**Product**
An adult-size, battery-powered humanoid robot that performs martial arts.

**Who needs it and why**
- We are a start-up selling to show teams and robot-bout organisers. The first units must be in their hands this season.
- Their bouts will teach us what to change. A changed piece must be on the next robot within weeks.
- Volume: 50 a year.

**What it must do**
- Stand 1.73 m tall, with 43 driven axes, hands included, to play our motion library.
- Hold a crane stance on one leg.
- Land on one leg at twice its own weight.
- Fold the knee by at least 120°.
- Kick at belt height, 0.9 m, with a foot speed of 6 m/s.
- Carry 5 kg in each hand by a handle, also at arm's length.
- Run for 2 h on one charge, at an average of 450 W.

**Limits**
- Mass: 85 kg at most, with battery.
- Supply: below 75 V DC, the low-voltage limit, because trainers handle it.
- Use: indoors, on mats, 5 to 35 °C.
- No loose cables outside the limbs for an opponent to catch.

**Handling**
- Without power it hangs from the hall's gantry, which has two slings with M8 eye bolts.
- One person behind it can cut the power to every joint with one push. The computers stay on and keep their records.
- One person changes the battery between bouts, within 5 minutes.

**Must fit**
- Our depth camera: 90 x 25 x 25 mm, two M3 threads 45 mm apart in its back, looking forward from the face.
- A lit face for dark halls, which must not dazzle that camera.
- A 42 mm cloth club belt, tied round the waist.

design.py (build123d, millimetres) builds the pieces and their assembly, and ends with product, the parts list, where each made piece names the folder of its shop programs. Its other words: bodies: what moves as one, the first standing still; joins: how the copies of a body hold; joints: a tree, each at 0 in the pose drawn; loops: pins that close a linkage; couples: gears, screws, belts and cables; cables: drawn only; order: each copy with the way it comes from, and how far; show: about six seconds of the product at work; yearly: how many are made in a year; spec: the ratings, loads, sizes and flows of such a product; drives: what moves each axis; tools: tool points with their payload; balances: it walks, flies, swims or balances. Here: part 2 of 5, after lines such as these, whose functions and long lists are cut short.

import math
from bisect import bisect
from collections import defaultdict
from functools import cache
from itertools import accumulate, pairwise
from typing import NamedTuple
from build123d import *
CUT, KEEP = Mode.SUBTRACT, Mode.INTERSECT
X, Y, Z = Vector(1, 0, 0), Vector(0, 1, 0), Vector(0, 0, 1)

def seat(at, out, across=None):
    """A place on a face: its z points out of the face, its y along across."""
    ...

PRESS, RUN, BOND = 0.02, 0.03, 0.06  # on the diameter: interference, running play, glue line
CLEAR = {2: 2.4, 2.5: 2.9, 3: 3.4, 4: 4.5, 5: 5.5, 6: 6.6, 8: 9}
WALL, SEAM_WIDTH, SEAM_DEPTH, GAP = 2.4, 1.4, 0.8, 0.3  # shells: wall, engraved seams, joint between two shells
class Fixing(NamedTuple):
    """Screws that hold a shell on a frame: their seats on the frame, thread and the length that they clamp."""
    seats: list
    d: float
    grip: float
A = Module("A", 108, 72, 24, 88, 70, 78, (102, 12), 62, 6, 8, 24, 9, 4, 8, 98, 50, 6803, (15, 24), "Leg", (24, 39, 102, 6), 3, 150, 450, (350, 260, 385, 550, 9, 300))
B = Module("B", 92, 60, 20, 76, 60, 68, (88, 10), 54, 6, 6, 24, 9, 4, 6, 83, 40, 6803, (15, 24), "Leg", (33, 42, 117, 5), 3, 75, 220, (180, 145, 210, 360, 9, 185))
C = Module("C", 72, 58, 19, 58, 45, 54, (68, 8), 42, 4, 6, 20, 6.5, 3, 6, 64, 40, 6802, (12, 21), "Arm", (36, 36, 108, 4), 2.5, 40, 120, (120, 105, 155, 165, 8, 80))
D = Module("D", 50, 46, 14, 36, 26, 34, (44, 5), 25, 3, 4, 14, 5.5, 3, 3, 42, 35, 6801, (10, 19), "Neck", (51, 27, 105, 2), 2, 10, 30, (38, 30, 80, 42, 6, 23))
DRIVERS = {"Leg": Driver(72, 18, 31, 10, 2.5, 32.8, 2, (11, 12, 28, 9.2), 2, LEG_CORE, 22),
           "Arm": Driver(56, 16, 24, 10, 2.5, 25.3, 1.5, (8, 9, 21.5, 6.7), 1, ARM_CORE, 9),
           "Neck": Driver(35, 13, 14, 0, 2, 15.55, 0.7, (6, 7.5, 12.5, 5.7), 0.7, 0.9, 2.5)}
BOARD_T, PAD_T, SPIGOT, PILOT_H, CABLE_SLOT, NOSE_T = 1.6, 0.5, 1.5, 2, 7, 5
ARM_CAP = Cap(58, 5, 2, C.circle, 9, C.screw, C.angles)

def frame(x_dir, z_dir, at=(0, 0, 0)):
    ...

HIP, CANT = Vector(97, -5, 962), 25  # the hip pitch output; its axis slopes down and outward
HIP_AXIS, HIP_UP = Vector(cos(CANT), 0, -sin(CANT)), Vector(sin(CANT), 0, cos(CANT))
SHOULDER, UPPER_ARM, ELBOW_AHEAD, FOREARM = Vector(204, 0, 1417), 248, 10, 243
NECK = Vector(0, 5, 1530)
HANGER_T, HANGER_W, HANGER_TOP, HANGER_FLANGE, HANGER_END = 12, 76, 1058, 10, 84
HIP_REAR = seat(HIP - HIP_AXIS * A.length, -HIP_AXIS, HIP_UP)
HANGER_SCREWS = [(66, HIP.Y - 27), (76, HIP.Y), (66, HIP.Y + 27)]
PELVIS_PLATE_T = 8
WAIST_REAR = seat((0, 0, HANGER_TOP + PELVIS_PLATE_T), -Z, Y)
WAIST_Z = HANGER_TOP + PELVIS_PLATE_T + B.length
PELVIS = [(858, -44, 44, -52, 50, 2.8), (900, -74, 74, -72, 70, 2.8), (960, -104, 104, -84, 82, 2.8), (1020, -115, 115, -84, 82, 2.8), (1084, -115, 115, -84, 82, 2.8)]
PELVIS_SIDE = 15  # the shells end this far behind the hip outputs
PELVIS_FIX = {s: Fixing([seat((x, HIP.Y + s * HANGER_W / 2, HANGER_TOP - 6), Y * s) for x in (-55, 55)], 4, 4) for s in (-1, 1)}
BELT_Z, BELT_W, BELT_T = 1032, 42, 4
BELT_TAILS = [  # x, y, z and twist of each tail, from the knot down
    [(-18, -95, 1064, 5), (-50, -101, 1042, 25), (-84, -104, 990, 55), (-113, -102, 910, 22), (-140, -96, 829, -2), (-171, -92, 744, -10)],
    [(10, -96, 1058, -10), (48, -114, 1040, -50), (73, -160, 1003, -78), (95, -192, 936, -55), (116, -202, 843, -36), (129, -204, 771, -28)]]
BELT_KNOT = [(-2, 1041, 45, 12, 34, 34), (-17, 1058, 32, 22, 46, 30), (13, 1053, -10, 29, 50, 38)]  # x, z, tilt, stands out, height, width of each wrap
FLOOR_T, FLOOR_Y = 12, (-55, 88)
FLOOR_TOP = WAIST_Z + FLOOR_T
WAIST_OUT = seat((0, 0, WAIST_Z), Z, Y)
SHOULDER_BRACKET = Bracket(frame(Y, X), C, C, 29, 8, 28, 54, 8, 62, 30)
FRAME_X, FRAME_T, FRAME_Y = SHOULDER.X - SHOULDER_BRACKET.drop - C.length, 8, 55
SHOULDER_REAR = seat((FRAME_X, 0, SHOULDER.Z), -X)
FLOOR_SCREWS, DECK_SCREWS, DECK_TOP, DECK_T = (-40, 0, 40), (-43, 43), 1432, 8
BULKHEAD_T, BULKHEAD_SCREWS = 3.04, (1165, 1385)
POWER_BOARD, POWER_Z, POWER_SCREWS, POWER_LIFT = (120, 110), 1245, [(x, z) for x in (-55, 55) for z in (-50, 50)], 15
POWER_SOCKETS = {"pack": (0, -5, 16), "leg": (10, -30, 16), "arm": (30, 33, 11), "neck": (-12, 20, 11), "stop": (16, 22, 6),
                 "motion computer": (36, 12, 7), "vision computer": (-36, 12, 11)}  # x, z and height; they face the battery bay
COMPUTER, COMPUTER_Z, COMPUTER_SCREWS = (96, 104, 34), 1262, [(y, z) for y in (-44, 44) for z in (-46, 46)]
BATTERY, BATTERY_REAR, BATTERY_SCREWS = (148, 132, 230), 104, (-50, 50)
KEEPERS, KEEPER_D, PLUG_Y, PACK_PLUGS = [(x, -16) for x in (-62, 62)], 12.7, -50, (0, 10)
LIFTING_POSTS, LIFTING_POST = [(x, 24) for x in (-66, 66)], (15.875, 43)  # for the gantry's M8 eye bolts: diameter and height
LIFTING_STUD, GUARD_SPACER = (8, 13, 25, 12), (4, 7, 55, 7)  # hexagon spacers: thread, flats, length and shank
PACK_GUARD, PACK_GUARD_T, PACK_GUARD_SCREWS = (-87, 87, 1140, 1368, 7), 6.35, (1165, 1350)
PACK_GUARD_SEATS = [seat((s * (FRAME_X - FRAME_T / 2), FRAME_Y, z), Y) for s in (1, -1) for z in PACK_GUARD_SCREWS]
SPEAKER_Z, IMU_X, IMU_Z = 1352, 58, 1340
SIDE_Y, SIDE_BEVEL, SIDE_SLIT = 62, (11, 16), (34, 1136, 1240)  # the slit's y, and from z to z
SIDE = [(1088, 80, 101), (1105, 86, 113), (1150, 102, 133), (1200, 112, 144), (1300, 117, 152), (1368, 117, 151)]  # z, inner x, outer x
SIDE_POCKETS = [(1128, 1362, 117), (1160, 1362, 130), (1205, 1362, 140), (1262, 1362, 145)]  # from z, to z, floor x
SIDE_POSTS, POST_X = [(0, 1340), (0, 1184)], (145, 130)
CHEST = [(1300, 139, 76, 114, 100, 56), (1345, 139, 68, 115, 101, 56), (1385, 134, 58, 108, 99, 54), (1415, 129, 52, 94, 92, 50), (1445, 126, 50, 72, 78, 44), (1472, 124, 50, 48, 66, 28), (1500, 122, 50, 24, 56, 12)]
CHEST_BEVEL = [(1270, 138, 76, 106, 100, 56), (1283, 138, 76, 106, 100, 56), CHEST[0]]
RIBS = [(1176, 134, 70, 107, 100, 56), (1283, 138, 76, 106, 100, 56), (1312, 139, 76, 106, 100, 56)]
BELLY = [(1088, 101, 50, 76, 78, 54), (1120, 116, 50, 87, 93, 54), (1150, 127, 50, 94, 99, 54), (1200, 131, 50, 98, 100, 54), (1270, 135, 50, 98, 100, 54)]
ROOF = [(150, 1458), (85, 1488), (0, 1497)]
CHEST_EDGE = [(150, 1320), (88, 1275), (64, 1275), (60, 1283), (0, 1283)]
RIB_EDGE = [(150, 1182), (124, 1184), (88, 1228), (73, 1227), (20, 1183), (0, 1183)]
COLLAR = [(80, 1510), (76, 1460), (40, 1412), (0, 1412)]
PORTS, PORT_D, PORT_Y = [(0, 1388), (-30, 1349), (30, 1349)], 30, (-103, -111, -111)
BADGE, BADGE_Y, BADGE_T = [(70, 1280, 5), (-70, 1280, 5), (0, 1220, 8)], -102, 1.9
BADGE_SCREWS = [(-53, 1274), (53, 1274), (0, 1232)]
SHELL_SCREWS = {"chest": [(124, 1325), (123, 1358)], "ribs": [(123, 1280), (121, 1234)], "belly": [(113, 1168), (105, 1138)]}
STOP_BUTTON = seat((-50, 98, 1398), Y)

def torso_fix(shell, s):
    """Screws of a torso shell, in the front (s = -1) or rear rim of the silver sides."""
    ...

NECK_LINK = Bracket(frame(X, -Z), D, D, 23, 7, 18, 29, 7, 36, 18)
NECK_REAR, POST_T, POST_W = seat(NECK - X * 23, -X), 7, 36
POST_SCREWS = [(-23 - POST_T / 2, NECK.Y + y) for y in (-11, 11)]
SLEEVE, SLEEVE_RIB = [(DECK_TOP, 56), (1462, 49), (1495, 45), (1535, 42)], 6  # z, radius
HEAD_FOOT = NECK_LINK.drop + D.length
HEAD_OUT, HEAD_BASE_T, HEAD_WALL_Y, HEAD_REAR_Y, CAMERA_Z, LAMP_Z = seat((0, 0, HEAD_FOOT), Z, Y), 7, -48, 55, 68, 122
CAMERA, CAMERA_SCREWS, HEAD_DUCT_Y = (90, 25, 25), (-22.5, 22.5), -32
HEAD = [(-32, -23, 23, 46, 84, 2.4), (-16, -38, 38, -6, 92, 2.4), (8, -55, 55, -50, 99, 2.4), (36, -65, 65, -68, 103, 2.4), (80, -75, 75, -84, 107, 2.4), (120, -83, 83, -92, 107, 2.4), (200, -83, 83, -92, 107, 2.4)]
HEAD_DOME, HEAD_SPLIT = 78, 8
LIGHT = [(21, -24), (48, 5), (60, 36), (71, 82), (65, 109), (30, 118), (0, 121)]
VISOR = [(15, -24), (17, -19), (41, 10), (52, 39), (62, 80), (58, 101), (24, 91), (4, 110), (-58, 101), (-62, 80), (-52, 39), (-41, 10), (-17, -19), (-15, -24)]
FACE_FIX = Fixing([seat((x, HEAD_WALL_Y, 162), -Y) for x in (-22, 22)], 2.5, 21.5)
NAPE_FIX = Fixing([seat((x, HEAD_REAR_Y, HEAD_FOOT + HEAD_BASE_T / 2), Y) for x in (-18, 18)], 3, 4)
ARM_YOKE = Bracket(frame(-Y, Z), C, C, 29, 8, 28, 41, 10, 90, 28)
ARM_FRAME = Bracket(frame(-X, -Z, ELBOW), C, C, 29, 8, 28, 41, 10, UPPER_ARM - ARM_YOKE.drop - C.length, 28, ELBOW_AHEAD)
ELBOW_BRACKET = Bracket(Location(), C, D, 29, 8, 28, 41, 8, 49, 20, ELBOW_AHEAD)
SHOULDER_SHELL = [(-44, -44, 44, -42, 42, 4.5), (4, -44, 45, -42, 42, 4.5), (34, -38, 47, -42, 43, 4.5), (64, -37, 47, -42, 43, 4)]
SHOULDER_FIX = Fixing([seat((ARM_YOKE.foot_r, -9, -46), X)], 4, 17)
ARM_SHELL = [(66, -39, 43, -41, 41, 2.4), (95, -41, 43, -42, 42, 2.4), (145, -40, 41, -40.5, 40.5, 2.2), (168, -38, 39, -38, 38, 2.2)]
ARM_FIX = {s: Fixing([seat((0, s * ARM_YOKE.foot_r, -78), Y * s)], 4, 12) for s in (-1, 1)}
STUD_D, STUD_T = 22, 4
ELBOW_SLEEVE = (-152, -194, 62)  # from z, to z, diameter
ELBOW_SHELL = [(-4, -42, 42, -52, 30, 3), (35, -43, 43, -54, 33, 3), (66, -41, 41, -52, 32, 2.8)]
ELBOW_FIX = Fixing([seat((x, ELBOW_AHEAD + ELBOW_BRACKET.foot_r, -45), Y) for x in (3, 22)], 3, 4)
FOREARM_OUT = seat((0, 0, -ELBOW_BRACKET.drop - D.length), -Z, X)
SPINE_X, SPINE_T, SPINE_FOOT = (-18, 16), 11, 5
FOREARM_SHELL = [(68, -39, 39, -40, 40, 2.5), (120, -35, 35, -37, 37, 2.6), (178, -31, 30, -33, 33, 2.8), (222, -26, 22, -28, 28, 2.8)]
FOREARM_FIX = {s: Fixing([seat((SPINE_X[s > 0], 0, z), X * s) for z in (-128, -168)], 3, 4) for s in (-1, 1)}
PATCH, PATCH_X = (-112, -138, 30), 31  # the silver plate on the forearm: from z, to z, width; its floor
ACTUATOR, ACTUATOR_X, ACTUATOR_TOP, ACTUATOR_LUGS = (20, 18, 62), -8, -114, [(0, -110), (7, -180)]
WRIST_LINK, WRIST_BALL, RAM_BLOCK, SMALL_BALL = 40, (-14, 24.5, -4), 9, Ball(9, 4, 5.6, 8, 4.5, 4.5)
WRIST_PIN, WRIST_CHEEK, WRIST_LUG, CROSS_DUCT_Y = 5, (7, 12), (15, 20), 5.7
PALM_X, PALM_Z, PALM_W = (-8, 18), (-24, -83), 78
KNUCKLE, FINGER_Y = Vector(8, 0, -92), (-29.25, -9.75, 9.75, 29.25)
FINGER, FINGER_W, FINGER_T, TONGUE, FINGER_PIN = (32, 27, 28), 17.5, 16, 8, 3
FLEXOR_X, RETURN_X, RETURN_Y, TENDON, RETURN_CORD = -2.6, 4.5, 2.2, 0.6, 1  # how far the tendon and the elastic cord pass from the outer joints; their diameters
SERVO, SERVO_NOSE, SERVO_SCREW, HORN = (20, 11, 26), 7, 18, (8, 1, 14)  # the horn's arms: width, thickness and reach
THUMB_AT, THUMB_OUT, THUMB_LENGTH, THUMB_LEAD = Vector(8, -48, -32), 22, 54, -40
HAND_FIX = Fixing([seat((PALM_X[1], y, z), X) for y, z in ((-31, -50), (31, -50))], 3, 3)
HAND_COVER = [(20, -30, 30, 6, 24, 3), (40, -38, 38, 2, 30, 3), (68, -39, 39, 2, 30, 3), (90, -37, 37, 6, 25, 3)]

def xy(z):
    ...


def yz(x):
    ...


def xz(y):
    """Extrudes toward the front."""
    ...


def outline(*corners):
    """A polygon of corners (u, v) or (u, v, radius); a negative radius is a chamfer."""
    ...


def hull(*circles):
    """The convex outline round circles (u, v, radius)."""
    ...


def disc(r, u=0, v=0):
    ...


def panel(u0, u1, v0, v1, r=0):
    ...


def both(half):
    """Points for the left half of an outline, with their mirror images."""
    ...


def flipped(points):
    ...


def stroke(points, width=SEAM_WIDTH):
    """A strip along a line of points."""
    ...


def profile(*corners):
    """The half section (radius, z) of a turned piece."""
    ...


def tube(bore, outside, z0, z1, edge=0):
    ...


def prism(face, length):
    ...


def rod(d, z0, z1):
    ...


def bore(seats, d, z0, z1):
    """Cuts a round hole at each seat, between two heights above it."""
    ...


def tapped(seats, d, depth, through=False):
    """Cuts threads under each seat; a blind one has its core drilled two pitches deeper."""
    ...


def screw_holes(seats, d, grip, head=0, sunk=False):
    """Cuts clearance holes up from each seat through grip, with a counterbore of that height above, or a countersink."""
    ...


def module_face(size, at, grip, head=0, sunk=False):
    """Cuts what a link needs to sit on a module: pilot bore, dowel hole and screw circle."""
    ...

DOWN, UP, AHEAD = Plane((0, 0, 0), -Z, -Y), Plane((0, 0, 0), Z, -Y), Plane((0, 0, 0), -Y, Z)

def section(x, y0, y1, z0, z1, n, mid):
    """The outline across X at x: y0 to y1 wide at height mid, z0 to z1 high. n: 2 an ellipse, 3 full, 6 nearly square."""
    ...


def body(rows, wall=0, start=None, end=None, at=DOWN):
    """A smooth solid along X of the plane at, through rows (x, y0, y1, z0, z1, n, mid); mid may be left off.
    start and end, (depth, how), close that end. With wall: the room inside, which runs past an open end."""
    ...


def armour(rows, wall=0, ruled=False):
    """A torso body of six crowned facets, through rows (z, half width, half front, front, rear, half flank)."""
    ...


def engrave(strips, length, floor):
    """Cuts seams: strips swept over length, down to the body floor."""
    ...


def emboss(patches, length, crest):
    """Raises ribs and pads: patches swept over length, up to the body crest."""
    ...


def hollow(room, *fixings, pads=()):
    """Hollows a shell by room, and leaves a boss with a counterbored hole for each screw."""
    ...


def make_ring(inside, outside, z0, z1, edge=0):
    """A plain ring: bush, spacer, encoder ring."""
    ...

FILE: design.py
def make_driver_board(kind):
    b = DRIVERS[kind]
    with BuildPart() as board:
        with BuildSketch():
            Circle(b.d / 2)
            Circle(b.hole / 2, mode=CUT)
            with Locations(b.screws()):
                Circle(b.screw / 2 + 0.1, mode=CUT)
            with Locations(b.pins()):
                Circle(b.pin / 2, mode=CUT)
            with Locations(b.poles()["VBUS"], b.poles()["GND"]):
                Circle(b.pole / 2, mode=CUT)
        extrude(amount=BOARD_T)
    return board.part


def make_driver_pad(kind):
    """Insulates the driver's underside from the cover, and passes its heat on."""
    b = DRIVERS[kind]
    w, length, r, _ = b.socket
    with BuildPart() as pad:
        with BuildSketch():
            Circle(b.d / 2 + 0.3)
            Circle(b.hole / 2 + 0.5, mode=CUT)
            with Locations(b.screws()):
                Circle(CLEAR[b.screw] / 2, mode=CUT)
            add(panel(-w / 2 - 0.2, w / 2 + 0.2, -r - length / 2 - 0.2, length / 2 + 0.2 - r, 1), mode=CUT)
        extrude(amount=PAD_T)
    return pad.part


def plug_nose(b, less=0):
    """One corner is cut off, as a key."""
    w, length, r, _ = b.socket
    x, y = w / 2 - 0.8 - less, length / 2 - 0.8 - less
    return outline((-x, -r - y), (x, -r - y), (x, y - r, -1.2), (-x, y - r))


def make_driver_socket(kind):
    """Hangs under the board, whose underside is z = 0."""
    b = DRIVERS[kind]
    w, length, r, high = b.socket
    with BuildPart() as socket:
        extrude(panel(-w / 2, w / 2, -r - length / 2, length / 2 - r, 1), -0.45 * high)
        extrude(xy(-0.8) * plug_nose(b), -high, mode=CUT)
        add([Pos(*b.poles()[pole]) * rod(b.pole - 0.1, 0, BOARD_T) for pole in ("VBUS", "GND")])
    return socket.part


def make_harness_plug(kind):
    """Its leads leave toward the module's axis."""
    b = DRIVERS[kind]
    w, length, r, high = b.socket
    with BuildPart() as plug:
        extrude(xy(-high) * panel(-w / 2, w / 2, -r - length / 2, length / 2 - r, 1), 0.55 * high)
        extrude(xy(-high) * plug_nose(b, -PRESS / 2), high - 1)
    return plug.part


def make_cap(cap):
    r, groove = cap.d / 2, (cap.circle - cap.groove, cap.circle + cap.groove)
    boss = groove[0] / 2 - 2
    with BuildPart() as piece:
        revolve(profile((0, 0), (r, 0, -cap.edge), (r, cap.thick, -1.2), (boss, cap.thick), (boss, cap.thick + 1, -0.6), (0, cap.thick + 1)), Axis.Z)
        revolve(tube(*groove, cap.floor, cap.thick), Axis.Z, mode=CUT)
        screw_holes(cap.holes(), cap.screw, cap.floor)
    return piece.part


@cache
def bracket_body(b):
    """Ear, web and foot, with a slot in the ear for the cable that comes out of the hinge module."""
    root = [(b.y + s * b.foot_r, z, 0) for s in (1, -1) for z in (-b.top, -b.top - b.web)]
    reach = math.hypot(b.y, b.top) * (1 - 4 / b.top) if b.y < b.foot_r else b.ear_r + 26
    with BuildPart() as bracket:
        extrude(yz(b.inner) * hull((0, 0, b.ear_r), *root), b.thick)
        extrude(xy(-b.top - b.web) * hull((b.x, b.y, b.foot_r), *[(b.inner + b.thick, b.y + s * b.foot_r, 0) for s in (1, -1)]), b.web)
        if b.grip > b.web:
            extrude(xy(-b.drop) * disc(b.foot_r, b.x, b.y), b.grip - b.web)
        module_face(b.hinge, b.own_ear, b.thick)
        module_face(b.stem, b.own_foot, b.clamp, b.grip - b.clamp)
        extrude(b.own_ear * hull((0, 0, CABLE_SLOT / 2), (0, -reach, CABLE_SLOT / 2)), b.thick, mode=CUT)
    return bracket.part.solid()


# ================================================================ Pelvis
def hip_point(out, up):
    """(x, z) of a point along the hip pitch axis from its output, and above it."""
    p = HIP + HIP_AXIS * out + HIP_UP * up
    return p.X, p.Z


def hip_level(out, z):
    """(x, z) where the plane square to the hip pitch axis, out from its output, reaches height z."""
    return hip_point(out, (z - HIP.Z - HIP_AXIS.Z * out) / HIP_UP.Z)


def make_hip_hanger():
    """Holds a hip pitch module at its cant under the pelvis plate"""
    face, back, under = -A.length, -A.length - HANGER_T, HANGER_TOP - HANGER_FLANGE
    with BuildPart() as hanger:
        extrude(xz(HIP.Y + HANGER_W / 2) * outline(
            (*hip_point(face, -38), 1), (*hip_level(face, under), 8.5), (HANGER_END, under, 1), (HANGER_END, HANGER_TOP, 1),
            (*hip_level(back, HANGER_TOP), 2), (*hip_point(back, -38), 5)), HANGER_W)
        module_face(A, HIP_REAR, HANGER_T)
        tapped([Pos(x, y, HANGER_TOP) for x, y in HANGER_SCREWS], 6, HANGER_FLANGE, through=True)
        tapped([PELVIS_FIX[s].seats[1] for s in (-1, 1)], 4, 7)
    return hanger.part


def make_pelvis_plate():
    """Joins the hangers and carries the waist module"""
    with BuildPart() as plate:
        extrude(xy(HANGER_TOP) * hull((0, 0, 42), *[(s * 74, HIP.Y + y, 10) for s in (1, -1) for y in (-26, 26)]), PELVIS_PLATE_T)
        module_face(B, WAIST_REAR, PELVIS_PLATE_T)
        screw_holes([Pos(s * x, y, HANGER_TOP) for x, y in HANGER_SCREWS for s in (1, -1)], 6, PELVIS_PLATE_T)
    return plate.part


@cache
def pelvis_body(wall=0):
    return body([(PELVIS[0][0] + wall * 1.3, *PELVIS[0][1:]), *PELVIS[1:]], wall, at=UP)


def make_pelvis_shell(s):
    """The shield (s = -1) or the seat, open to both hips."""
    hips = both([hip_level(-PELVIS_SIDE, 850), hip_level(-PELVIS_SIDE, 1100)])
    slashes = [[(29, 982), (23, 936)], [(38, 974), (33, 936)]]
    edge, flap = [(100, 984), (62, 946), (22, 856)], [(33, 876), (48, 870)]
    lines = [*slashes, *map(flipped, slashes), edge, flipped(edge), flap, flipped(flap), both([(120, 1000), (52, 1022), (14, 997), (0, 997)])]
    with BuildPart() as shell:
        add(pelvis_body())
        extrude(xz(5 + s * GAP / 2) * outline(*hips), -120 * s, mode=KEEP)
        engrave([xz(60 * s + 40) * stroke(line) for line in (lines if s < 0 else lines[-1:])], 80, pelvis_body(SEAM_DEPTH))
        hollow(pelvis_body(WALL), PELVIS_FIX[s])
        bore([HIP_REAR, opposite(HIP_REAR)], A.d + 1, -A.length, 0)
    return shell.part


def round_waist(z, out):
    """The outline of the pelvis at height z, grown by out."""
    _, x0, x1, y0, y1, n = PELVIS[-1]
    return UP * section(z, x0 - out, x1 + out, y0 - out, y1 + out, n, (y0 + y1) / 2)


def make_belt():
    """The turns of the karate belt round the waist, with their rows of stitches."""
    rows = [(0, 0), *[(z + dz, dent) for z in (9, 17, 25, 33, 41) for dz, dent in ((-1, 0), (0, 0.8), (1, 0))], (50, 0)]
    with BuildPart() as belt:
        add(Solid.make_loft([round_waist(BELT_Z + z, BELT_T - dent) for z, dent in rows], ruled=True))
        extrude(Face(round_waist(BELT_Z - 20, -0.3)), 80, dir=Z, mode=CUT)
    return belt.part


def make_belt_tails():
    """The knot of the belt and the two tails that hang from it."""
    stitches = [(u + du, -BELT_T / 2 + dv) for u in (-12.6, -4.2, 4.2, 12.6) for du, dv in ((-1, 0), (0, 0.8), (1, 0))]
    strip = outline((-BELT_W / 2, -BELT_T / 2), *stitches, (BELT_W / 2, -BELT_T / 2), (BELT_W / 2, BELT_T / 2), (-BELT_W / 2, BELT_T / 2))
    with BuildPart() as tails:
        for x, z, tilt, out, high, wide in BELT_KNOT:
            turn = lambda u, less: Pos(x, -PELVIS[-1][4], z) * Rot(0, tilt, 0) * (yz(u * wide / 2) * outline((2, 5 - high / 2), *[(less - out, s * (high / 2 - less), out * 0.55) for s in (-1, 1)], (2, high / 2 - 5)))
            loft([turn(-1, 3), turn(-0.4, 0), turn(0.4, 0), turn(1, 3)], ruled=True)
        for tail in BELT_TAILS:
            points = [Vector(p[:3]) for p in tail]
            ways = [(points[max(k - 1, 0)] - points[min(k + 1, len(tail) - 1)]) for k in range(len(tail))]
            loft([seat(p, way, Y) * Rot(0, 0, row[3]) * strip for p, way, row in zip(points, ways, tail)])
        extrude(Face(round_waist(BELT_Z - 40, BELT_T + 0.1)), 110, dir=Z, mode=CUT)
    return tails.part


# ================================================================ Torso
def make_torso_floor():
    """Sits on the waist module and carries the side frames and the battery"""
    with BuildPart() as floor:
        extrude(xy(WAIST_Z) * outline(*both([(FRAME_X, FLOOR_Y[0], 6), (FRAME_X, FRAME_Y, 6), (60, FLOOR_Y[1], 6)])), FLOOR_T)
        module_face(B, WAIST_OUT, FLOOR_T - 6.5, 6.5)
        extrude(xy(WAIST_Z) * hull((0, 0, 6), (0, -42, 6)), FLOOR_T, mode=CUT)  # leg harnesses
        for s in (1, -1):
            extrude(xy(WAIST_Z) * panel(s * 44, s * 66, -42, 50, 8.5), FLOOR_T, mode=CUT)
        screw_holes([Pos(s * (FRAME_X - FRAME_T / 2), y, WAIST_Z) for s in (1, -1) for y in FLOOR_SCREWS], 5, FLOOR_T)
        tapped([seat((x, FLOOR_Y[1], FLOOR_TOP - FLOOR_T / 2), Y) for x in BATTERY_SCREWS], 5, 10)
    return floor.part


def make_side_frame():
    """Carries a shoulder, a computer and a silver side"""
    inner, outside = FRAME_X - FRAME_T, lambda y, z: seat((FRAME_X, y, z), X)
    with BuildPart() as side:
        extrude(yz(inner) * outline(*both([(FRAME_Y, FLOOR_TOP), (FRAME_Y, DECK_TOP, 6), (22, SHOULDER.Z + 32, 15)])), FRAME_T)
        for z0, z1 in ((1152, 1172), (1198, 1326), (1354, 1380)):
            extrude(yz(inner) * panel(-34, 34, z0, z1, 8.5), FRAME_T, mode=CUT)
        module_face(C, SHOULDER_REAR, FRAME_T, sunk=True)
        screw_holes([seat((inner, y, DECK_TOP - DECK_T / 2), X) for y in DECK_SCREWS], 4, FRAME_T)
        tapped([outside(y, COMPUTER_Z + z) for y, z in COMPUTER_SCREWS], 3, FRAME_T, through=True)
        tapped([outside(*p) for p in SIDE_POSTS], 6, FRAME_T, through=True)
        tapped([seat((inner + FRAME_T / 2, y, FLOOR_TOP), -Z) for y in FLOOR_SCREWS], 5, 9)
        tapped([seat((inner + FRAME_T / 2, s * FRAME_Y, z), Y * s) for z in {*BULKHEAD_SCREWS, *PACK_GUARD_SCREWS} for s in (1, -1)], 4, 8)
    return side.part


def make_deck():
    """Joins the side frames at the top and carries the neck"""
    half = FRAME_X - FRAME_T
    with BuildPart() as deck:
        extrude(xy(DECK_TOP - DECK_T) * panel(-half, half, -53, 62, 5), DECK_T)
        bore([Pos(4, NECK.Y, DECK_TOP)], 30, -DECK_T, 0)
        screw_holes([seat((x, y, DECK_TOP), -Z) for x, y in POST_SCREWS], 4, DECK_T)
        screw_holes([Pos(x, y, DECK_TOP - DECK_T) for x, y in KEEPERS], 5, DECK_T)
        screw_holes([Pos(x, y, DECK_TOP - DECK_T) for x, y in LIFTING_POSTS], 8, DECK_T)
        tapped([seat((s * half, y, DECK_TOP - DECK_T / 2), X * s) for s in (1, -1) for y in DECK_SCREWS], 4, 9)
    return deck.part


def make_bulkhead():
    """Braces the side frames and carries the power board, loudspeaker and inertial sensor"""
    front = lambda x, z: seat((x, -FRAME_Y, z), -Y)
    with BuildPart() as plate:
        extrude(xz(-FRAME_Y) * panel(-FRAME_X - 3, FRAME_X + 3, BULKHEAD_SCREWS[0] - 9, BULKHEAD_SCREWS[1] + 9, 6), BULKHEAD_T)
        for z0, z1 in ((1164, 1186), (1204, 1288), (1304, 1322)):
            extrude(xz(-FRAME_Y) * panel(-45, 45, z0, z1, 6), BULKHEAD_T, mode=CUT)
        screw_holes([front(s * (FRAME_X - FRAME_T / 2), z) for s in (1, -1) for z in BULKHEAD_SCREWS], 4, BULKHEAD_T)
        tapped([front(x, POWER_Z + z) * Pos(0, 0, BULKHEAD_T) for x, z in POWER_SCREWS], 3, BULKHEAD_T, through=True)
        tapped([front(x, SPEAKER_Z) * Pos(0, 0, BULKHEAD_T) for x in (-28, 28)], 3, BULKHEAD_T, through=True)
        bore([front(0, SPEAKER_Z), front(IMU_X, IMU_Z)], 9, 0, BULKHEAD_T)
        tapped([front(IMU_X, IMU_Z + z) * Pos(0, 0, BULKHEAD_T) for z in (-16, 16)], 3, BULKHEAD_T, through=True)
    return plate.part


def make_power_board():
    with BuildPart() as board:
        with BuildSketch():
            Rectangle(*POWER_BOARD)
            with Locations(*POWER_SCREWS):
                Circle(1.6, mode=CUT)
        extrude(amount=BOARD_T)
    return board.part


def make_computer():
    """A boxed computer with a flange, cooling ribs and a fan."""
    w, h, high = COMPUTER
    with BuildPart() as box:
        extrude(panel(-w / 2, w / 2, -h / 2, h / 2, 4), 3)
        extrude(panel(-w / 2, w / 2, 11 - h / 2, h / 2 - 11, 4), high)
        with BuildSketch(xy(high)):
            with GridLocations(8, 0, 11, 1):
                Rectangle(4, h)
            Circle(24)
            Circle(9, mode=CUT)
        extrude(amount=-10, mode=CUT)
        screw_holes([Pos(*p) for p in COMPUTER_SCREWS], 3, 3)
    return box.part


def make_battery():
    """The pack slides in from the rear, under the keepers, until its plug meets the power board; two screws hold its lip."""
    (w, deep, high), plug = BATTERY, POWER_Z + POWER_SOCKETS["pack"][1]
    with BuildPart() as pack:
        extrude(xy(FLOOR_TOP) * panel(-w / 2, w / 2, BATTERY_REAR - deep, BATTERY_REAR, 10), high)
        extrude(xz(FLOOR_Y[1] + 6) * panel(-58, 58, WAIST_Z, FLOOR_TOP + 5, 3), 6)
        extrude(xz(BATTERY_REAR - deep) * panel(-10, 10, plug - 6, plug + PACK_PLUGS[1] + 6, 2), BATTERY_REAR - deep - PLUG_Y)
        extrude(xz(BATTERY_REAR) * panel(-45, 45, FLOOR_TOP + 180, FLOOR_TOP + 205, 10), 18, mode=CUT)
        screw_holes([seat((x, FLOOR_Y[1], FLOOR_TOP - FLOOR_T / 2), Y) for x in BATTERY_SCREWS], 5, 6)
    return pack.part


def make_keeper():
    """Hangs from the deck over the pack's front, which would otherwise lift when the torso is thrown forward"""
    length = DECK_TOP - DECK_T - FLOOR_TOP - BATTERY[2] - 0.3
    with BuildPart() as keeper:
        add(rod(KEEPER_D, -length, 0))
        tapped([Location()], 5, 10)
    return keeper.part


def make_lifting_post():
    """Stands on the deck under an opening in the shoulder; the robot hangs from these when it has no power"""
    d, high = LIFTING_POST
    with BuildPart() as post:
        add(rod(d, 0, high))
        tapped([Pos(0, 0, high), Rot(180, 0, 0)], 8, 16)
    return post.part


def make_threaded_spacer(d, flats, length, shank):
    """A hexagon on z = 0, with a threaded shank below and a thread in its top."""
    with BuildPart() as spacer:
        with BuildSketch():
            RegularPolygon(flats / 2, 6, major_radius=False)
        extrude(amount=length)
        add(rod(d, -shank, 0))
        tapped([Pos(0, 0, length)], d, 2 * d)
    return spacer.part


def make_pack_guard():
    """Takes a fall on the back before the pack does, and comes off for the battery change"""
    with BuildPart() as guard:
        extrude(xz(FRAME_Y + GUARD_SPACER[2] + PACK_GUARD_T) * panel(*PACK_GUARD), PACK_GUARD_T)
        screw_holes([at * Pos(0, 0, GUARD_SPACER[2]) for at in PACK_GUARD_SEATS], 4, PACK_GUARD_T)
    return guard.part


def make_stop_receiver():
    with BuildPart() as receiver:
        extrude(panel(-20, 20, -12, 12, 1), 8)
    return receiver.part


def make_flanged_unit(d, high, spread):
    """A round unit on a flange with two screws: loudspeaker, inertial sensor."""
    with BuildPart() as unit:
        extrude(hull((0, 0, d / 2), (spread, 0, 4), (-spread, 0, 4)), 3)
        revolve(profile((0, 0), (d / 2, 0), (d / 2, high, -1), (d / 2 - 4, high), (0, high - 3)), Axis.Z)
        screw_holes([Pos(x, 0, 0) for x in (spread, -spread)], 3, 3)
    return unit.part


def make_stop_button():
    with BuildPart() as button:
        revolve(profile((0, -24), (8, -24), (8, 0), (11, 0), (11, 4), (6, 4), (6, 19), (15, 19, 1), (15, 27, 5), (0, 28)), Axis.Z)  # stands proud of the pack's guard
    return button.part


def make_torso_side():
    """The silver flank: bevelled outside, pocketed inside, with two cooling openings and a slit near its rear edge."""
    bx, by = SIDE_BEVEL
    with BuildPart() as side:
        loft([xy(z) * outline((x0, -SIDE_Y), (x1 - bx, -SIDE_Y), (x1, by - SIDE_Y), (x1, SIDE_Y - by), (x1 - bx, SIDE_Y), (x0, SIDE_Y)) for z, x0, x1 in SIDE], ruled=True)
        for k, (z0, z1, floor) in enumerate(SIDE_POCKETS):
            half = SIDE_Y - 11 - 2 * k
            extrude(yz(70) * panel(-half, half, z0, z1 - k, 8.5), floor - 70, mode=CUT)
        for s in (1, -1):
            extrude(yz(70) * outline((s * 16, 1326, 4), (s * 38, 1312, 4), (s * 30, 1272, 4), (s * 16, 1272, 4)), 90, mode=CUT)
        extrude(yz(70) * hull(*[(SIDE_SLIT[0], z, 3.4) for z in SIDE_SLIT[1:]]), 90, mode=CUT)
        for (y, z), x in zip(SIDE_POSTS, POST_X):
            screw_holes([seat((x, y, z), X)], 6, 3, 20)
        tapped([s for shell in SHELL_SCREWS for k in (1, -1) for s in torso_fix(shell, k).seats[::2]], 4, 6)
    return side.part


def make_side_post(k):
    """Holds the silver side off its frame"""
    return make_ring(CLEAR[6], 14, 0, POST_X[k] - FRAME_X, 0.5)


def make_shoulder_flange():
    with BuildPart() as flange:
        revolve(profile(((C.d + BOND) / 2, -22, -0.5), (42, -22, -0.5), (42, -8), (40, -8), (40, -0.5, -1), ((C.d + BOND) / 2, -0.5, -0.5)), Axis.Z)
    return flange.part


def make_chest_port():
    with BuildPart() as port:
        revolve(profile((3, -6), (7.9, -6, -0.5), (7.9, 0), (PORT_D / 2, 0, -0.3), (PORT_D / 2, 5, -1), (9, 5, -0.6), (9, 3), (6, 3, -0.6), (6, 1), (3, 1)), Axis.Z)
        bore(PolarLocations(11.7, 8).locations, 1.8, 3, 5)
    return port.part


def make_chest_plate():
    with BuildPart() as plate:
        extrude(xz(BADGE_Y) * outline(*BADGE), BADGE_T)
        bore([seat((x, BADGE_Y, z), -Y) for x, z in BADGE_SCREWS], 2.4, 0, BADGE_T)
    return plate.part


@cache
def chest_body(wall=0):
    lower = armour([(CHEST_BEVEL[0][0] - max(wall, 0), *CHEST_BEVEL[0][1:]), CHEST_BEVEL[1], (1299.5, *CHEST[0][1:])], wall, ruled=True)
    upper = armour([(1299, *CHEST[0][1:]), *CHEST[1:]], wall - 0.4)
    roof = prism(xz(130) * outline(*both([(150, 1200), *[(x, z - wall * 1.1) for x, z in ROOF]])), 260)
    return lower.fuse(upper & roof)


def keep_torso_half(s):
    """Keeps what lies before (s = -1) or behind the silver sides, and that half of the shoulders."""
    top = SIDE[-1][0] + 1
    extrude(yz(-160) * outline((s * 140, 1000), (s * SIDE_Y, 1000), (s * SIDE_Y, top), (s * GAP / 2 + 8, top), (s * GAP / 2 + 8, 1520), (s * 140, 1520)), 320, mode=KEEP)


def cut_neck_and_shoulders():
    extrude(xy(1425) * hull((0, NECK.Y, 51), (0, -23, 40)), 90, mode=CUT)
    bore([seat((0, 0, SHOULDER.Z), X * s) for s in (1, -1)], 86, 105, 160)


def make_chest_shell():
    """Breastplate with raised collar, shoulder seams and recesses, and slashes."""
    lines = [[(76, 1458), (140, 1436)], [(81, 1441), (51, 1402)], [(90, 1413), (61, 1377)]]
    ports = [seat((x, y, z), -Y) for (x, z), y in zip(PORTS, PORT_Y)]
    with BuildPart() as shell:
        add(chest_body())
        add(chest_body(-2.5) & prism(xz(20) * outline(*both(COLLAR)), 150))
        keep_torso_half(-1)
        extrude(xz(20) * outline(*both([(150, 1520), *CHEST_EDGE])), 160, mode=KEEP)
        engrave([xz(0) * stroke(line, 2) for line in (*lines, *map(flipped, lines))], 130, chest_body(SEAM_DEPTH))
        engrave([xy(1440) * panel(s * 92, s * 112, -16, 2, 3) for s in (1, -1)], 60, chest_body(SEAM_DEPTH))
        hollow(chest_body(WALL), torso_fix("chest", -1), pads=[p * rod(PORT_D + 4, -5, 30) for p in ports])
        cut_neck_and_shoulders()
        bore(ports, PORT_D + 0.6, 0, 20)
        bore(ports, 16, -8, 0)
    return shell.part


def make_rib_shell():
    """The plate under the breast, with the recess for the triangular plate."""
    top = [(x, z - GAP) for x, z in CHEST_EDGE]
    grown = lambda k: [(x * k, 1260 + (z - 1260) * k, r) for x, z, r in BADGE]
    with BuildPart() as shell:
        add(armour(RIBS, ruled=True))
        extrude(xz(-SIDE_Y) * outline(*both(top), *both(RIB_EDGE)[::-1]), 70, mode=KEEP)
        engrave([xz(-SIDE_Y) * stroke([(x, 1280), (x, 1220)]) for x in (-88, 88)], 70, armour(RIBS, SEAM_DEPTH, True))
        hollow(armour(RIBS, WALL, True), torso_fix("ribs", -1), pads=[prism(xz(BADGE_Y + 7) * outline(*grown(1.16)), 30)])
        extrude(xz(BADGE_Y) * outline(*grown(1.02)), 20, mode=CUT)
        bore([seat((x, BADGE_Y, z), -Y) for x, z in BADGE_SCREWS], 1.7, -7, 0)
    return shell.part


@cache
def belly_body(wall=0):
    return armour([(BELLY[0][0] - max(wall, 0), *BELLY[0][1:]), *BELLY[1:-1], (BELLY[-1][0] + max(wall, 0), *BELLY[-1][1:])], wall)


def make_belly_shell():
    """Two layered plates; its upper edge follows the rib shell."""
    plate, under, bevel = [(82, 1240), (76, 1146), (46, 1119), (0, 1119)], [(66, 1134), (56, 1085)], [(68, 1215), (62, 1150), (45, 1131)]
    with BuildPart() as shell:
        add(belly_body())
        add(belly_body(-2.5) & prism(xz(-SIDE_Y) * outline(*both(plate)), 70))
        extrude(xz(-SIDE_Y) * outline(*both([(150, 1080), *[(x, z - GAP) for x, z in RIB_EDGE]])), 70, mode=KEEP)
        engrave([xz(-SIDE_Y) * stroke(line) for line in (under, flipped(under))], 70, belly_body(SEAM_DEPTH))
        engrave([xz(-SIDE_Y) * stroke(line, 2) for line in (bevel, flipped(bevel))], 70, belly_body(SEAM_DEPTH - 2.5))
        hollow(belly_body(WALL), torso_fix("belly", -1))
    return shell.part


def cut_battery_bay():
    extrude(xz(130) * panel(-BATTERY[0] / 2 - 1, BATTERY[0] / 2 + 1, WAIST_Z - 1, FLOOR_TOP + BATTERY[2] + 1, 2), 75, mode=CUT)
    bore(PACK_GUARD_SEATS, 12, 0, 75)  # the guard's spacers


def make_upper_back():
    """Has the top of the battery bay, the stop button and the openings over the lifting posts"""
    with BuildPart() as shell:
        add(chest_body())
        add(chest_body(-2.5) & prism(xz(130) * outline(*both([(80, 1510), (76, 1452), (0, 1452)])), 150))
        keep_torso_half(1)
        hollow(chest_body(WALL), torso_fix("chest", 1), pads=[STOP_BUTTON * rod(32, -10, 30)])
        cut_neck_and_shoulders()
        cut_battery_bay()
        bore([STOP_BUTTON * Pos(0, 0, -6)], 24, 0, 30)
        bore([STOP_BUTTON], 16.4, -12, 0)
        bore([Pos(x, y, DECK_TOP) for x, y in LIFTING_POSTS], 24, 30, 80)
    return shell.part


def make_lower_back():
    """Frames the battery bay"""
    with BuildPart() as shell:
        add(belly_body())
        extrude(xz(130) * panel(-150, 150, 1080, CHEST_BEVEL[0][0] - GAP), 130 - SIDE_Y, mode=KEEP)
        hollow(belly_body(WALL), LOWER_BACK_FIX)
        cut_battery_bay()
    return shell.part


LOWER_BACK_FIX = Fixing(torso_fix("belly", 1).seats + torso_fix("ribs", 1).seats[2:], 4, 3)


# ================================================================ Neck and head
def make_neck_post():
    """Stands on the deck and holds the nodding module"""
    with BuildPart() as post:
        extrude(yz(NECK_REAR.position.X - POST_T) * hull((NECK.Y, NECK.Z, POST_W / 2), *[(NECK.Y + s * POST_W / 2, DECK_TOP, 0) for s in (1, -1)]), POST_T)
        module_face(D, NECK_REAR, POST_T)
        extrude(NECK_REAR * hull((0, 0, CABLE_SLOT / 2), (0, -40, CABLE_SLOT / 2)), POST_T, mode=CUT)
        tapped([seat((x, y, DECK_TOP), -Z) for x, y in POST_SCREWS], 4, 9)
    return post.part


def make_bracket(b, *fixings):
    """A bracket in its link's coordinates, tapped for its shells."""
    with BuildPart() as bracket:
        add(b.place * bracket_body(b))
        for f in fixings:
            tapped(f.seats, f.d, 1.5 * f.d + 0.5)
    return bracket.part


def make_neck_link():
    return make_bracket(NECK_LINK)


def sleeve_radius(z):
    return next(r0 + (r1 - r0) * (z - z0) / (z1 - z0) for (z0, r0), (z1, r1) in pairwise(SLEEVE) if z <= z1)

def make_neck_sleeve():
    """A ribbed rubber cone."""
    ribs = [(sleeve_radius(z + dz) - dent, z + dz) for z in range(SLEEVE[0][0] + 7, SLEEVE[-1][0] - 5, SLEEVE_RIB) for dz, dent in ((0, 0), (1.2, 0.9), (2.4, 0))]
    with BuildPart() as sleeve:
        revolve(profile(SLEEVE[0][::-1], *ribs, SLEEVE[-1][::-1], *[(r - 2.6, z) for z, r in SLEEVE[::-1]]), Axis.Z)
    return sleeve.part


def make_head_frame():
    """Carries the camera, the lamp and both halves of the helmet"""
    top, back, chin = HEAD_FOOT + HEAD_BASE_T, HEAD_WALL_Y + 8, CAMERA_Z - 16
    with BuildPart() as piece:
        extrude(yz(-28) * outline((HEAD_REAR_Y, HEAD_FOOT), (HEAD_REAR_Y, top), (back, top), (back, 168), (HEAD_WALL_Y, 168), (HEAD_WALL_Y, chin), (back, chin), (back, HEAD_FOOT, 8.5)), 56)
        module_face(D, HEAD_OUT, HEAD_BASE_T)
        bore([seat((0, HEAD_WALL_Y, 146), Y)], 22, 0, 8)
        bore([seat((0, HEAD_WALL_Y, z), Y) for z in (CAMERA_Z, LAMP_Z)], 7, 0, 8)
        bore([Pos(0, HEAD_DUCT_Y, top)], 7, -HEAD_BASE_T - 6, 0)
        screw_holes([seat((x, HEAD_WALL_Y, CAMERA_Z), Y) for x in CAMERA_SCREWS], 3, 8)
        tapped(FACE_FIX.seats, FACE_FIX.d, 8, through=True)
        tapped(NAPE_FIX.seats, NAPE_FIX.d, 7)
    return piece.part


def round_camera(out, wider=0, z=0):
    w, high, _ = CAMERA
    return hull(*[(s * ((w - high) / 2 + wider), z, high / 2 + out) for s in (-1, 1)])


def make_camera():
    """A stereo depth camera, with its two M3 holes 45 apart."""
    with BuildPart() as camera:
        extrude(round_camera(0), CAMERA[2])
        bore([Pos(x, 0, CAMERA[2]) for x in (-25, 0, 25)], 10, -1, 0)
        bore([Pos(x, 0, 0) for x in CAMERA_SCREWS], 3, 0, 5)
    return camera.part


def make_camera_hood():
    """Reaches from round the camera to the visor, and keeps the lamp's light from the lenses"""
    funnel = lambda out: [xz(HEAD_WALL_Y - ahead) * round_camera(out + flare, z=CAMERA_Z) for ahead, flare in ((0, 0), (CAMERA[2], 0), (CAMERA[2] + 35, 11))]
    with BuildPart() as hood:
        loft(funnel(1.8), ruled=True)
        loft(funnel(0.3), ruled=True, mode=CUT)
        add(head_body(WALL + 0.5), mode=KEEP)
    return hood.part


def make_lamp():
    with BuildPart() as lamp:
        extrude(panel(-27, 27, -5, 5, 2), 4)
    return lamp.part


@cache
def head_body(wall=0):
    return body([(HEAD[0][0] + wall * 1.3, *HEAD[0][1:]), *HEAD[1:]], wall, end=(HEAD_DOME, "dome"), at=UP)


@cache
def helmet():
    """The whole helmet, with the crown panel's and temples' seams and the opening for the neck."""
    crown, temples = both([(37, 205), (28, 160), (22, 155), (0, 155)]), ([(-60, 112), (-38, 152), (8, 168)], [(-40, 112), (-18, 136), (8, 142)])
    with BuildPart() as shell:
        add(head_body())
        engrave([xz(HEAD_SPLIT) * stroke(crown), xz(HEAD_SPLIT) * disc(1.5, 0, 162)], 130, head_body(SEAM_DEPTH))
        engrave([yz(x) * stroke(line) for x in (-100, 45) for line in temples], 55, head_body(SEAM_DEPTH))
        hollow(head_body(WALL), FACE_FIX, NAPE_FIX)
        bore([Location()], 92, -40, 34)
    return shell.part


def face_window(points):
    return xz(-22) * outline(*points)


def make_face_shell():
    with BuildPart() as shell:
        add(helmet())
        extrude(xz(HEAD_SPLIT - GAP / 2) * panel(-100, 100, -50, 220), 130, mode=KEEP)
        extrude(face_window(both(LIGHT)), 100, mode=CUT)
    return shell.part


def make_nape_shell():
    with BuildPart() as shell:
        add(helmet())
        extrude(xz(HEAD_SPLIT + GAP / 2) * panel(-100, 100, -50, 220), -130, mode=KEEP)
    return shell.part


def make_face_light():
    """The diffuser that outlines the visor."""
    with BuildPart() as light:
        add(helmet())
        extrude(face_window([*both(LIGHT), *VISOR[::-1]]), 100, mode=KEEP)
    return light.part


def make_visor():
    with BuildPart() as visor:
        add(helmet())
        extrude(face_window(VISOR), 100, mode=KEEP)
    return visor.part


# ================================================================ Arm
def make_shoulder_bracket():
    return make_bracket(SHOULDER_BRACKET)


def make_arm_yoke():
    with BuildPart() as yoke:
        add(make_bracket(ARM_YOKE))
        tapped([turned for s in SHOULDER_FIX.seats for turned in (s, opposite(s))], 4, 6)
        bore([f.seats[0] for f in ARM_FIX.values()], CLEAR[4], -1, 1)
        tapped([f.seats[0] * Pos(0, 0, -1) for f in ARM_FIX.values()], 4, 8)
    return yoke.part


def make_arm_frame():
    return make_bracket(ARM_FRAME)


def make_elbow_bracket():
    return make_bracket(ELBOW_BRACKET, ELBOW_FIX)


def make_shell_stud():
    """The bright washer under a shell's screw."""
    with BuildPart() as stud:
        revolve(profile((2.25, 0), (STUD_D / 2, 0, -0.3), (STUD_D / 2, STUD_T, -1), (5.5, STUD_T, -0.8), (5.5, 2), (2.25, 2)), Axis.Z)
    return stud.part


def stud_seat(room, fix):
    """Hollows a shell, and leaves a boss that is sunk for a stud."""
    add(room.cut(*[s * rod(14, 0, 40).fuse(rod(STUD_D + 5, fix.grip - 2.5, 40)) for s in fix.seats]), mode=CUT)
    bore(fix.seats, CLEAR[fix.d], 0, 40)
    bore(fix.seats, STUD_D + 0.6, fix.grip, 40)


def make_shoulder_shell():
    """Two horns round the shoulder's cap; it is open at the top and to the rear."""
    skin = lambda wall=0: body(SHOULDER_SHELL, wall, start=(44, "z"))
    with BuildPart() as shell:
        add(skin())
        extrude(xz(28) * outline((-70, -70), (70, -70), (70, 6), (0, -2), (-36, 52), (-70, 52)), 80, mode=KEEP)
        stud_seat(skin(WALL), SHOULDER_FIX)
        extrude(yz(-28.4) * panel(-37.4, 0, -52, 0), 56.8, mode=CUT)
        extrude(yz(-37) * panel(-12, 12, -48, -30), -5, mode=CUT)
        bore([seat((0, 0, 0), -Y)], ARM_CAP.d + 2, 0, 60)
    return shell.part


def make_arm_shell(s):
    """The front (s = -1) or rear half of the upper arm, with a panel seam; the front one has a raised tab and a slot on its outside."""
    with BuildPart() as shell:
        add(body(ARM_SHELL))
        if s < 0:
            emboss([yz(30) * panel(-17, -2, -102, -68, 3)], 30, body(ARM_SHELL, -3.5))
            engrave([yz(25) * stroke([(-14, -142), (-14, -158)], 4), xz(-25) * disc(1.5, -8, -160)], 30, body(ARM_SHELL, SEAM_DEPTH))
        extrude(xz(1 + s * GAP / 2) * panel(-60, 60, -200, -50), -60 * s, mode=KEEP)
        engrave([xz(s * 35 + 25) * stroke([(2, -92), (2, -112), (16, -122), (16, -170)])], 50, body(ARM_SHELL, SEAM_DEPTH))
        stud_seat(body(ARM_SHELL, WALL), ARM_FIX[s])
    return shell.part


def make_elbow_sleeve():
    z0, z1, d = ELBOW_SLEEVE
    with BuildPart() as sleeve:
        revolve(profile((ARM_FRAME.foot_r + 0.1, z0), (d / 2 + 2, z0, -0.5), (d / 2 + 2, z0 - 22), (d / 2 - 0.5, z1, -0.5), (ARM_FRAME.foot_r + 0.1, z1)), Axis.Z)
    return sleeve.part


def make_elbow_shell():
    """The forearm's cuff, with a slotted latch plate, three ribs, a lip behind the elbow and a scoop in which the upper arm folds."""
    slots = [stroke([(y, -45), (y, -61)], 2.5) for y in (16, 23)]
    with BuildPart() as shell:
        add(body(ELBOW_SHELL))
        emboss([yz(-60) * panel(12, 27, -64, -42, 2), *[xz(70) * panel(x - 1, x + 1, -64, -44, 0.9) for x in (-18, -13, -8)]], 30, body(ELBOW_SHELL, -1))
        engrave([yz(-60) * slot for slot in slots], 30, body(ELBOW_SHELL, SEAM_DEPTH))
        hollow(body(ELBOW_SHELL, WALL), ELBOW_FIX)
        bore([seat((0, 0, 0), X)], C.d + 3, -60, 60)
        bore([ELBOW_BRACKET.foot], D.d + 1, -10, 0.3)
        extrude(yz(-60) * outline((0, 0), (60, 14), (-70, 14), (-70, -80), (-35, -80), (-13, -36)), 120, mode=CUT)
        extrude(yz(ELBOW_BRACKET.inner - 2) * hull((0, 0, 30), (-8, -49, 3), (28, -49, 3)), 30, mode=CUT)
    return shell.part


def make_forearm_frame():
    """A spine on a round foot; the wrist actuators lie on its sides and its end forks round the wrist cross"""
    top, (x0, x1), (inner, outer) = FOREARM_OUT.position.Z, SPINE_X, WRIST_CHEEK
    end, crotch, foot = -FOREARM - 5.5, -FOREARM + 16, 20
    with BuildPart() as spine:
        extrude(xz(SPINE_T / 2) * outline(
            (-foot, top), (-foot, top - 12, 8), (x0, top - 20, 8), (x0, -192, 8), (-outer, -215, 8), (-outer, end), (-inner, end), (-inner, crotch, 4), (inner, crotch, 4), (inner, end),
            (outer, end), (outer, -215, 8), (x1, -192, 8), (x1, top - 22, 8), (foot, top - 12, 8), (foot, top)), SPINE_T)
        extrude(xy(top) * hull((0, 0, foot - 0.5), *[(s * foot, k * SPINE_T / 2, 0) for s in (1, -1) for k in (1, -1)]), -SPINE_FOOT)
        module_face(D, FOREARM_OUT, SPINE_FOOT)
        extrude(xz(SPINE_T / 2) * outline(*[(x, top - z, 3.3) for x, z in ((-10.4, SPINE_FOOT), (10.4, SPINE_FOOT), (10.4, 26), (-3.3, 26), (-3.3, 11.7), (-10.4, 11.7))]), SPINE_T, mode=CUT)
        tapped([seat((x, SPINE_T / 2, z), Y) for x, z in {(ACTUATOR_X + s * x, z) for x, z in ACTUATOR_LUGS for s in (1, -1)}], 3, SPINE_T, through=True)
        tapped(FOREARM_FIX[1].seats + FOREARM_FIX[-1].seats, 3, 6)
        bore([seat((0, 0, -FOREARM), X)], WRIST_PIN - PRESS, -outer, outer)
    return spine.part


def make_forearm_shell(s):
    """The back (s = 1) or palm side of the forearm; the wrist links show in its notches."""
    lines = [[(y * 14, -80), (y * 14, -104)] for y in (1, -1)] + [both([(12, -216), (16, -146), (0, -146)])]
    flank = [(9, -196), (20, -150), (20, -72)] if s > 0 else [(-10, -172), (-14, -128), (-26, -72)]
    pads = [prism(yz(PATCH_X - 2) * panel(-PATCH[2] / 2 - 2, PATCH[2] / 2 + 2, PATCH[1] - 2, PATCH[0] + 2), 20)] if s > 0 else []
    with BuildPart() as shell:
        add(body(FOREARM_SHELL))
        extrude(yz(3 + s * GAP / 2) * panel(-60, 60, -240, -50), 60 * s, mode=KEEP)
        engrave([yz(s * 30 - 18) * stroke(line, 2) for line in lines], 36, body(FOREARM_SHELL, SEAM_DEPTH))
        engrave([xz(y) * stroke(flank) for y in (50, -15)], 35, body(FOREARM_SHELL, SEAM_DEPTH))
        hollow(body(FOREARM_SHELL, WALL), FOREARM_FIX[s], pads=pads)
        if s > 0:
            extrude(yz(PATCH_X) * panel(-PATCH[2] / 2 - 0.2, PATCH[2] / 2 + 0.2, PATCH[1] - 0.2, PATCH[0] + 0.2), 20, mode=CUT)
        else:
            for y in (50, -16):
                extrude(xz(y) * outline((6, -230), (6, -192), (-8, -176, 5), (-20, -196), (-22, -230)), 34, mode=CUT)
    return shell.part


def make_forearm_plate():
    with BuildPart() as plate:
        extrude(yz(PATCH_X) * panel(-PATCH[2] / 2, PATCH[2] / 2, PATCH[1], PATCH[0], 2), BADGE_T)
    return plate.part


def make_actuator_case():
    """A roller-screw servo cylinder that lies on y = 0, with a lug at each end."""
    w, t, length = ACTUATOR
    with BuildPart() as case:
        extrude(xy(ACTUATOR_TOP) * panel(-w / 2, w / 2, 0, t, 4), -length)
        extrude(xz(3) * hull((0, ACTUATOR_LUGS[0][1], 3.5), *[(s * ACTUATOR_LUGS[1][0], ACTUATOR_LUGS[1][1], 3) for s in (1, -1)]), 3)
        screw_holes([seat((s * x, 0, z), Y) for x, z in ACTUATOR_LUGS for s in (1, -1)[:1 + bool(x)]], 3, 3)
        bore([Pos(0, 10, ACTUATOR_TOP)], 7 + RUN, -length, -4)
    return case.part


def make_actuator_rod():
    half = RAM_BLOCK / 2
    with BuildPart() as ram:
        add(rod(7, 0, 54))
        extrude(xz(half) * panel(-half, half, -half, half, 1), RAM_BLOCK)
        bore([seat((0, 0, 0), Y)], SMALL_BALL.screw, -half, half)
    return ram.part


def make_ball(b):
    """Its screw goes down z."""
    neck, waist = b.neck / 2, math.sqrt(b.d**2 - b.neck**2) / 2
    with BuildPart() as ball:
        Sphere(b.d / 2)
        revolve(profile((0, -b.inner), (b.foot / 2, -b.inner), (b.foot / 2, 0.4 - b.inner), (neck, -waist - 0.2), (neck, b.outer), (0, b.outer)), Axis.Z)
        extrude(xy(b.outer) * disc(b.d), b.d, mode=CUT)
        extrude(xy(-b.inner) * disc(b.d), -b.d, mode=CUT)
        bore([Location()], b.screw + 0.05, -b.d, b.d)
    return ball.part


def cut_socket(d, at=Location()):
    add(at * Solid.make_sphere(d / 2 + 0.02), mode=CUT)


def make_wrist_link():
    """A link with a spherical eye at each end."""
    with BuildPart() as link:
        for y in (0, WRIST_LINK):
            extrude(xy(-1) * disc(5.8, 0, y), 2)
        add(Rot(-90, 0, 0) * rod(3, 5, WRIST_LINK - 5))
        for y in (0, WRIST_LINK):
            cut_socket(SMALL_BALL.d, Pos(0, y, 0))
    return link.part


def make_wrist_cross():
    half, end = WRIST_CHEEK[0] - 0.1, WRIST_LUG[0] - 0.1
    with BuildPart() as cross:
        extrude(yz(-half) * panel(-end, end, -6.5, 6.5, 3), 2 * half)
        bore([seat((0, 0, 0), X)], WRIST_PIN + RUN, -half, half)
        bore([seat((0, 0, 0), Y)], WRIST_PIN + RUN, -end, end)
        bore([Pos(0, s * CROSS_DUCT_Y, 0) for s in (1, -1)], 4.2, -6.5, 6.5)  # harness
    return cross.part


# ================================================================ Hand
def servo_seats():
    """Places of the servos in the palm: the four fingers', then the thumb's."""
    return [*[Pos(KNUCKLE + Y * y) for y in FINGER_Y], frame(X, Y, THUMB_AT)]


def servo_screw(at, z=0):
    return at * seat((-SERVO[0] / 2, 0, SERVO_SCREW), -X) * Pos(0, 0, z)


def make_palm():
    """Two lugs on the wrist cross, and pockets for five servos and their wires."""
    (x0, x1), (top, end), half, (bx, _, bz) = PALM_X, PALM_Z, PALM_W / 2, WRIST_BALL
    floor, slot = KNUCKLE.X - SERVO[0] / 2, SERVO[1] / 2 + 0.05
    with BuildPart() as palm:
        extrude(yz(x0) * outline((-half, end, 2), (half, end, 2), (half, top - 16, 10), (26, top, 3), (-half, top, 2)), x1 - x0)
        extrude(xz(WRIST_LUG[1]) * hull((0, 0, 12), (bx, bz, 4.5), (x0, top, 0), (x1, top, 0)), 2 * WRIST_LUG[1])
        extrude(yz(-20) * panel(-WRIST_LUG[0], WRIST_LUG[0], top, 20, 3.3), 40, mode=CUT)
        for y in FINGER_Y:
            extrude(yz(floor) * panel(y - slot, y + slot, end - 6, -58), x1 - floor, mode=CUT)
        extrude(yz(floor) * panel(-half - 6, -10, THUMB_AT.Z - slot, THUMB_AT.Z + slot), x1 - floor, mode=CUT)
        extrude(yz(floor) * outline(
            (-36, -62, 3.3), (36, -62, 3.3), (36, -55, 3.3), (25, -55, 3.3), (25, top - 8, 4), (10, top - 4, 4), (-18, top - 1.2, 3.3), (-18, -43, 3.3), (-25, -43, 3.3), (-25, -55, 3.3), (-36, -55, 3.3)), x1 - floor, mode=CUT)
        screw_holes([servo_screw(s) for s in servo_seats()], 2.5, 3, floor - x0 - 3)
        tapped(HAND_FIX.seats, 3, 6)
        bore([seat((8, 0, top), Z)], 7, -8, 0)  # harness
        bore([seat((0, 0, 0), Y)], WRIST_PIN - PRESS, -WRIST_LUG[1], WRIST_LUG[1])
        tapped([seat((bx, s * WRIST_LUG[1], bz), Y * s) for s in (1, -1)], SMALL_BALL.screw, WRIST_LUG[1] - WRIST_LUG[0], through=True)
    return palm.part


def make_hand_cover():
    skin = lambda wall=0: body(HAND_COVER, wall, start=(12, "dome"), end=(8, "dome"), at=Plane((0, 0, 0), -Z, X))
    with BuildPart() as cover:
        add(skin())
        extrude(yz(PALM_X[1]) * panel(-50, 50, -100, 0), 30, mode=KEEP)
        hollow(skin(WALL), HAND_FIX)
        bore([seat((PALM_X[1] + 0.5, 0, THUMB_LEAD), Y)], 3.4, -50, 50)
    return cover.part


def make_hand_controller():
    with BuildPart() as hub:
        extrude(panel(-15, 15, -9, 9, 2), 6)
    return hub.part


def make_servo_case():
    """A micro servo whose hollow output lies in its nose, about y."""
    w, t, length = SERVO
    with BuildPart() as case:
        extrude(xz(t / 2) * hull((0, 0, SERVO_NOSE), (SERVO_NOSE, 9, 0), (-SERVO_NOSE, 9, 0)), t)
        extrude(xz(t / 2) * panel(-w / 2, w / 2, 9, length, 1), t)
        bore([seat((0, 0, 0), Y)], 7 + RUN, -t, t)
        bore([servo_screw(Location())], 2.5, -4, 0)
    return case.part


def make_servo_hub():
    return make_ring(FINGER_PIN, 7, -SERVO[1] / 2, SERVO[1] / 2)


def horn_arm(play=0, way_in=0):
    return hull((0, way_in, HORN[0] / 2 + play), (0, HORN[0] / 2 - HORN[2], HORN[0] / 2 + play))


def make_servo_horn():
    """The output with a steel arm on each side of the case; the arms lie in grooves of a printed fork."""
    face = SERVO[1] / 2 + 0.1
    with BuildPart() as horn:
        add(seat((0, 0, 0), Y) * rod(7, -face, face))
        for y in (-face, face + HORN[1]):
            extrude(xz(y) * horn_arm(), HORN[1])
        bore([seat((0, 0, 0), Y)], FINGER_PIN, -FINGER_W, FINGER_W)
    return horn.part


def flexor_way(length, slot):
    """Where the tendon enters and leaves a segment. In the root it crosses over from the back of the servo's nose."""
    return Vector(4.6 if slot == SERVO[1] else FLEXOR_X, 0, -FINGER_T / 2 - 0.4), Vector(FLEXOR_X, 0, 7 - length)
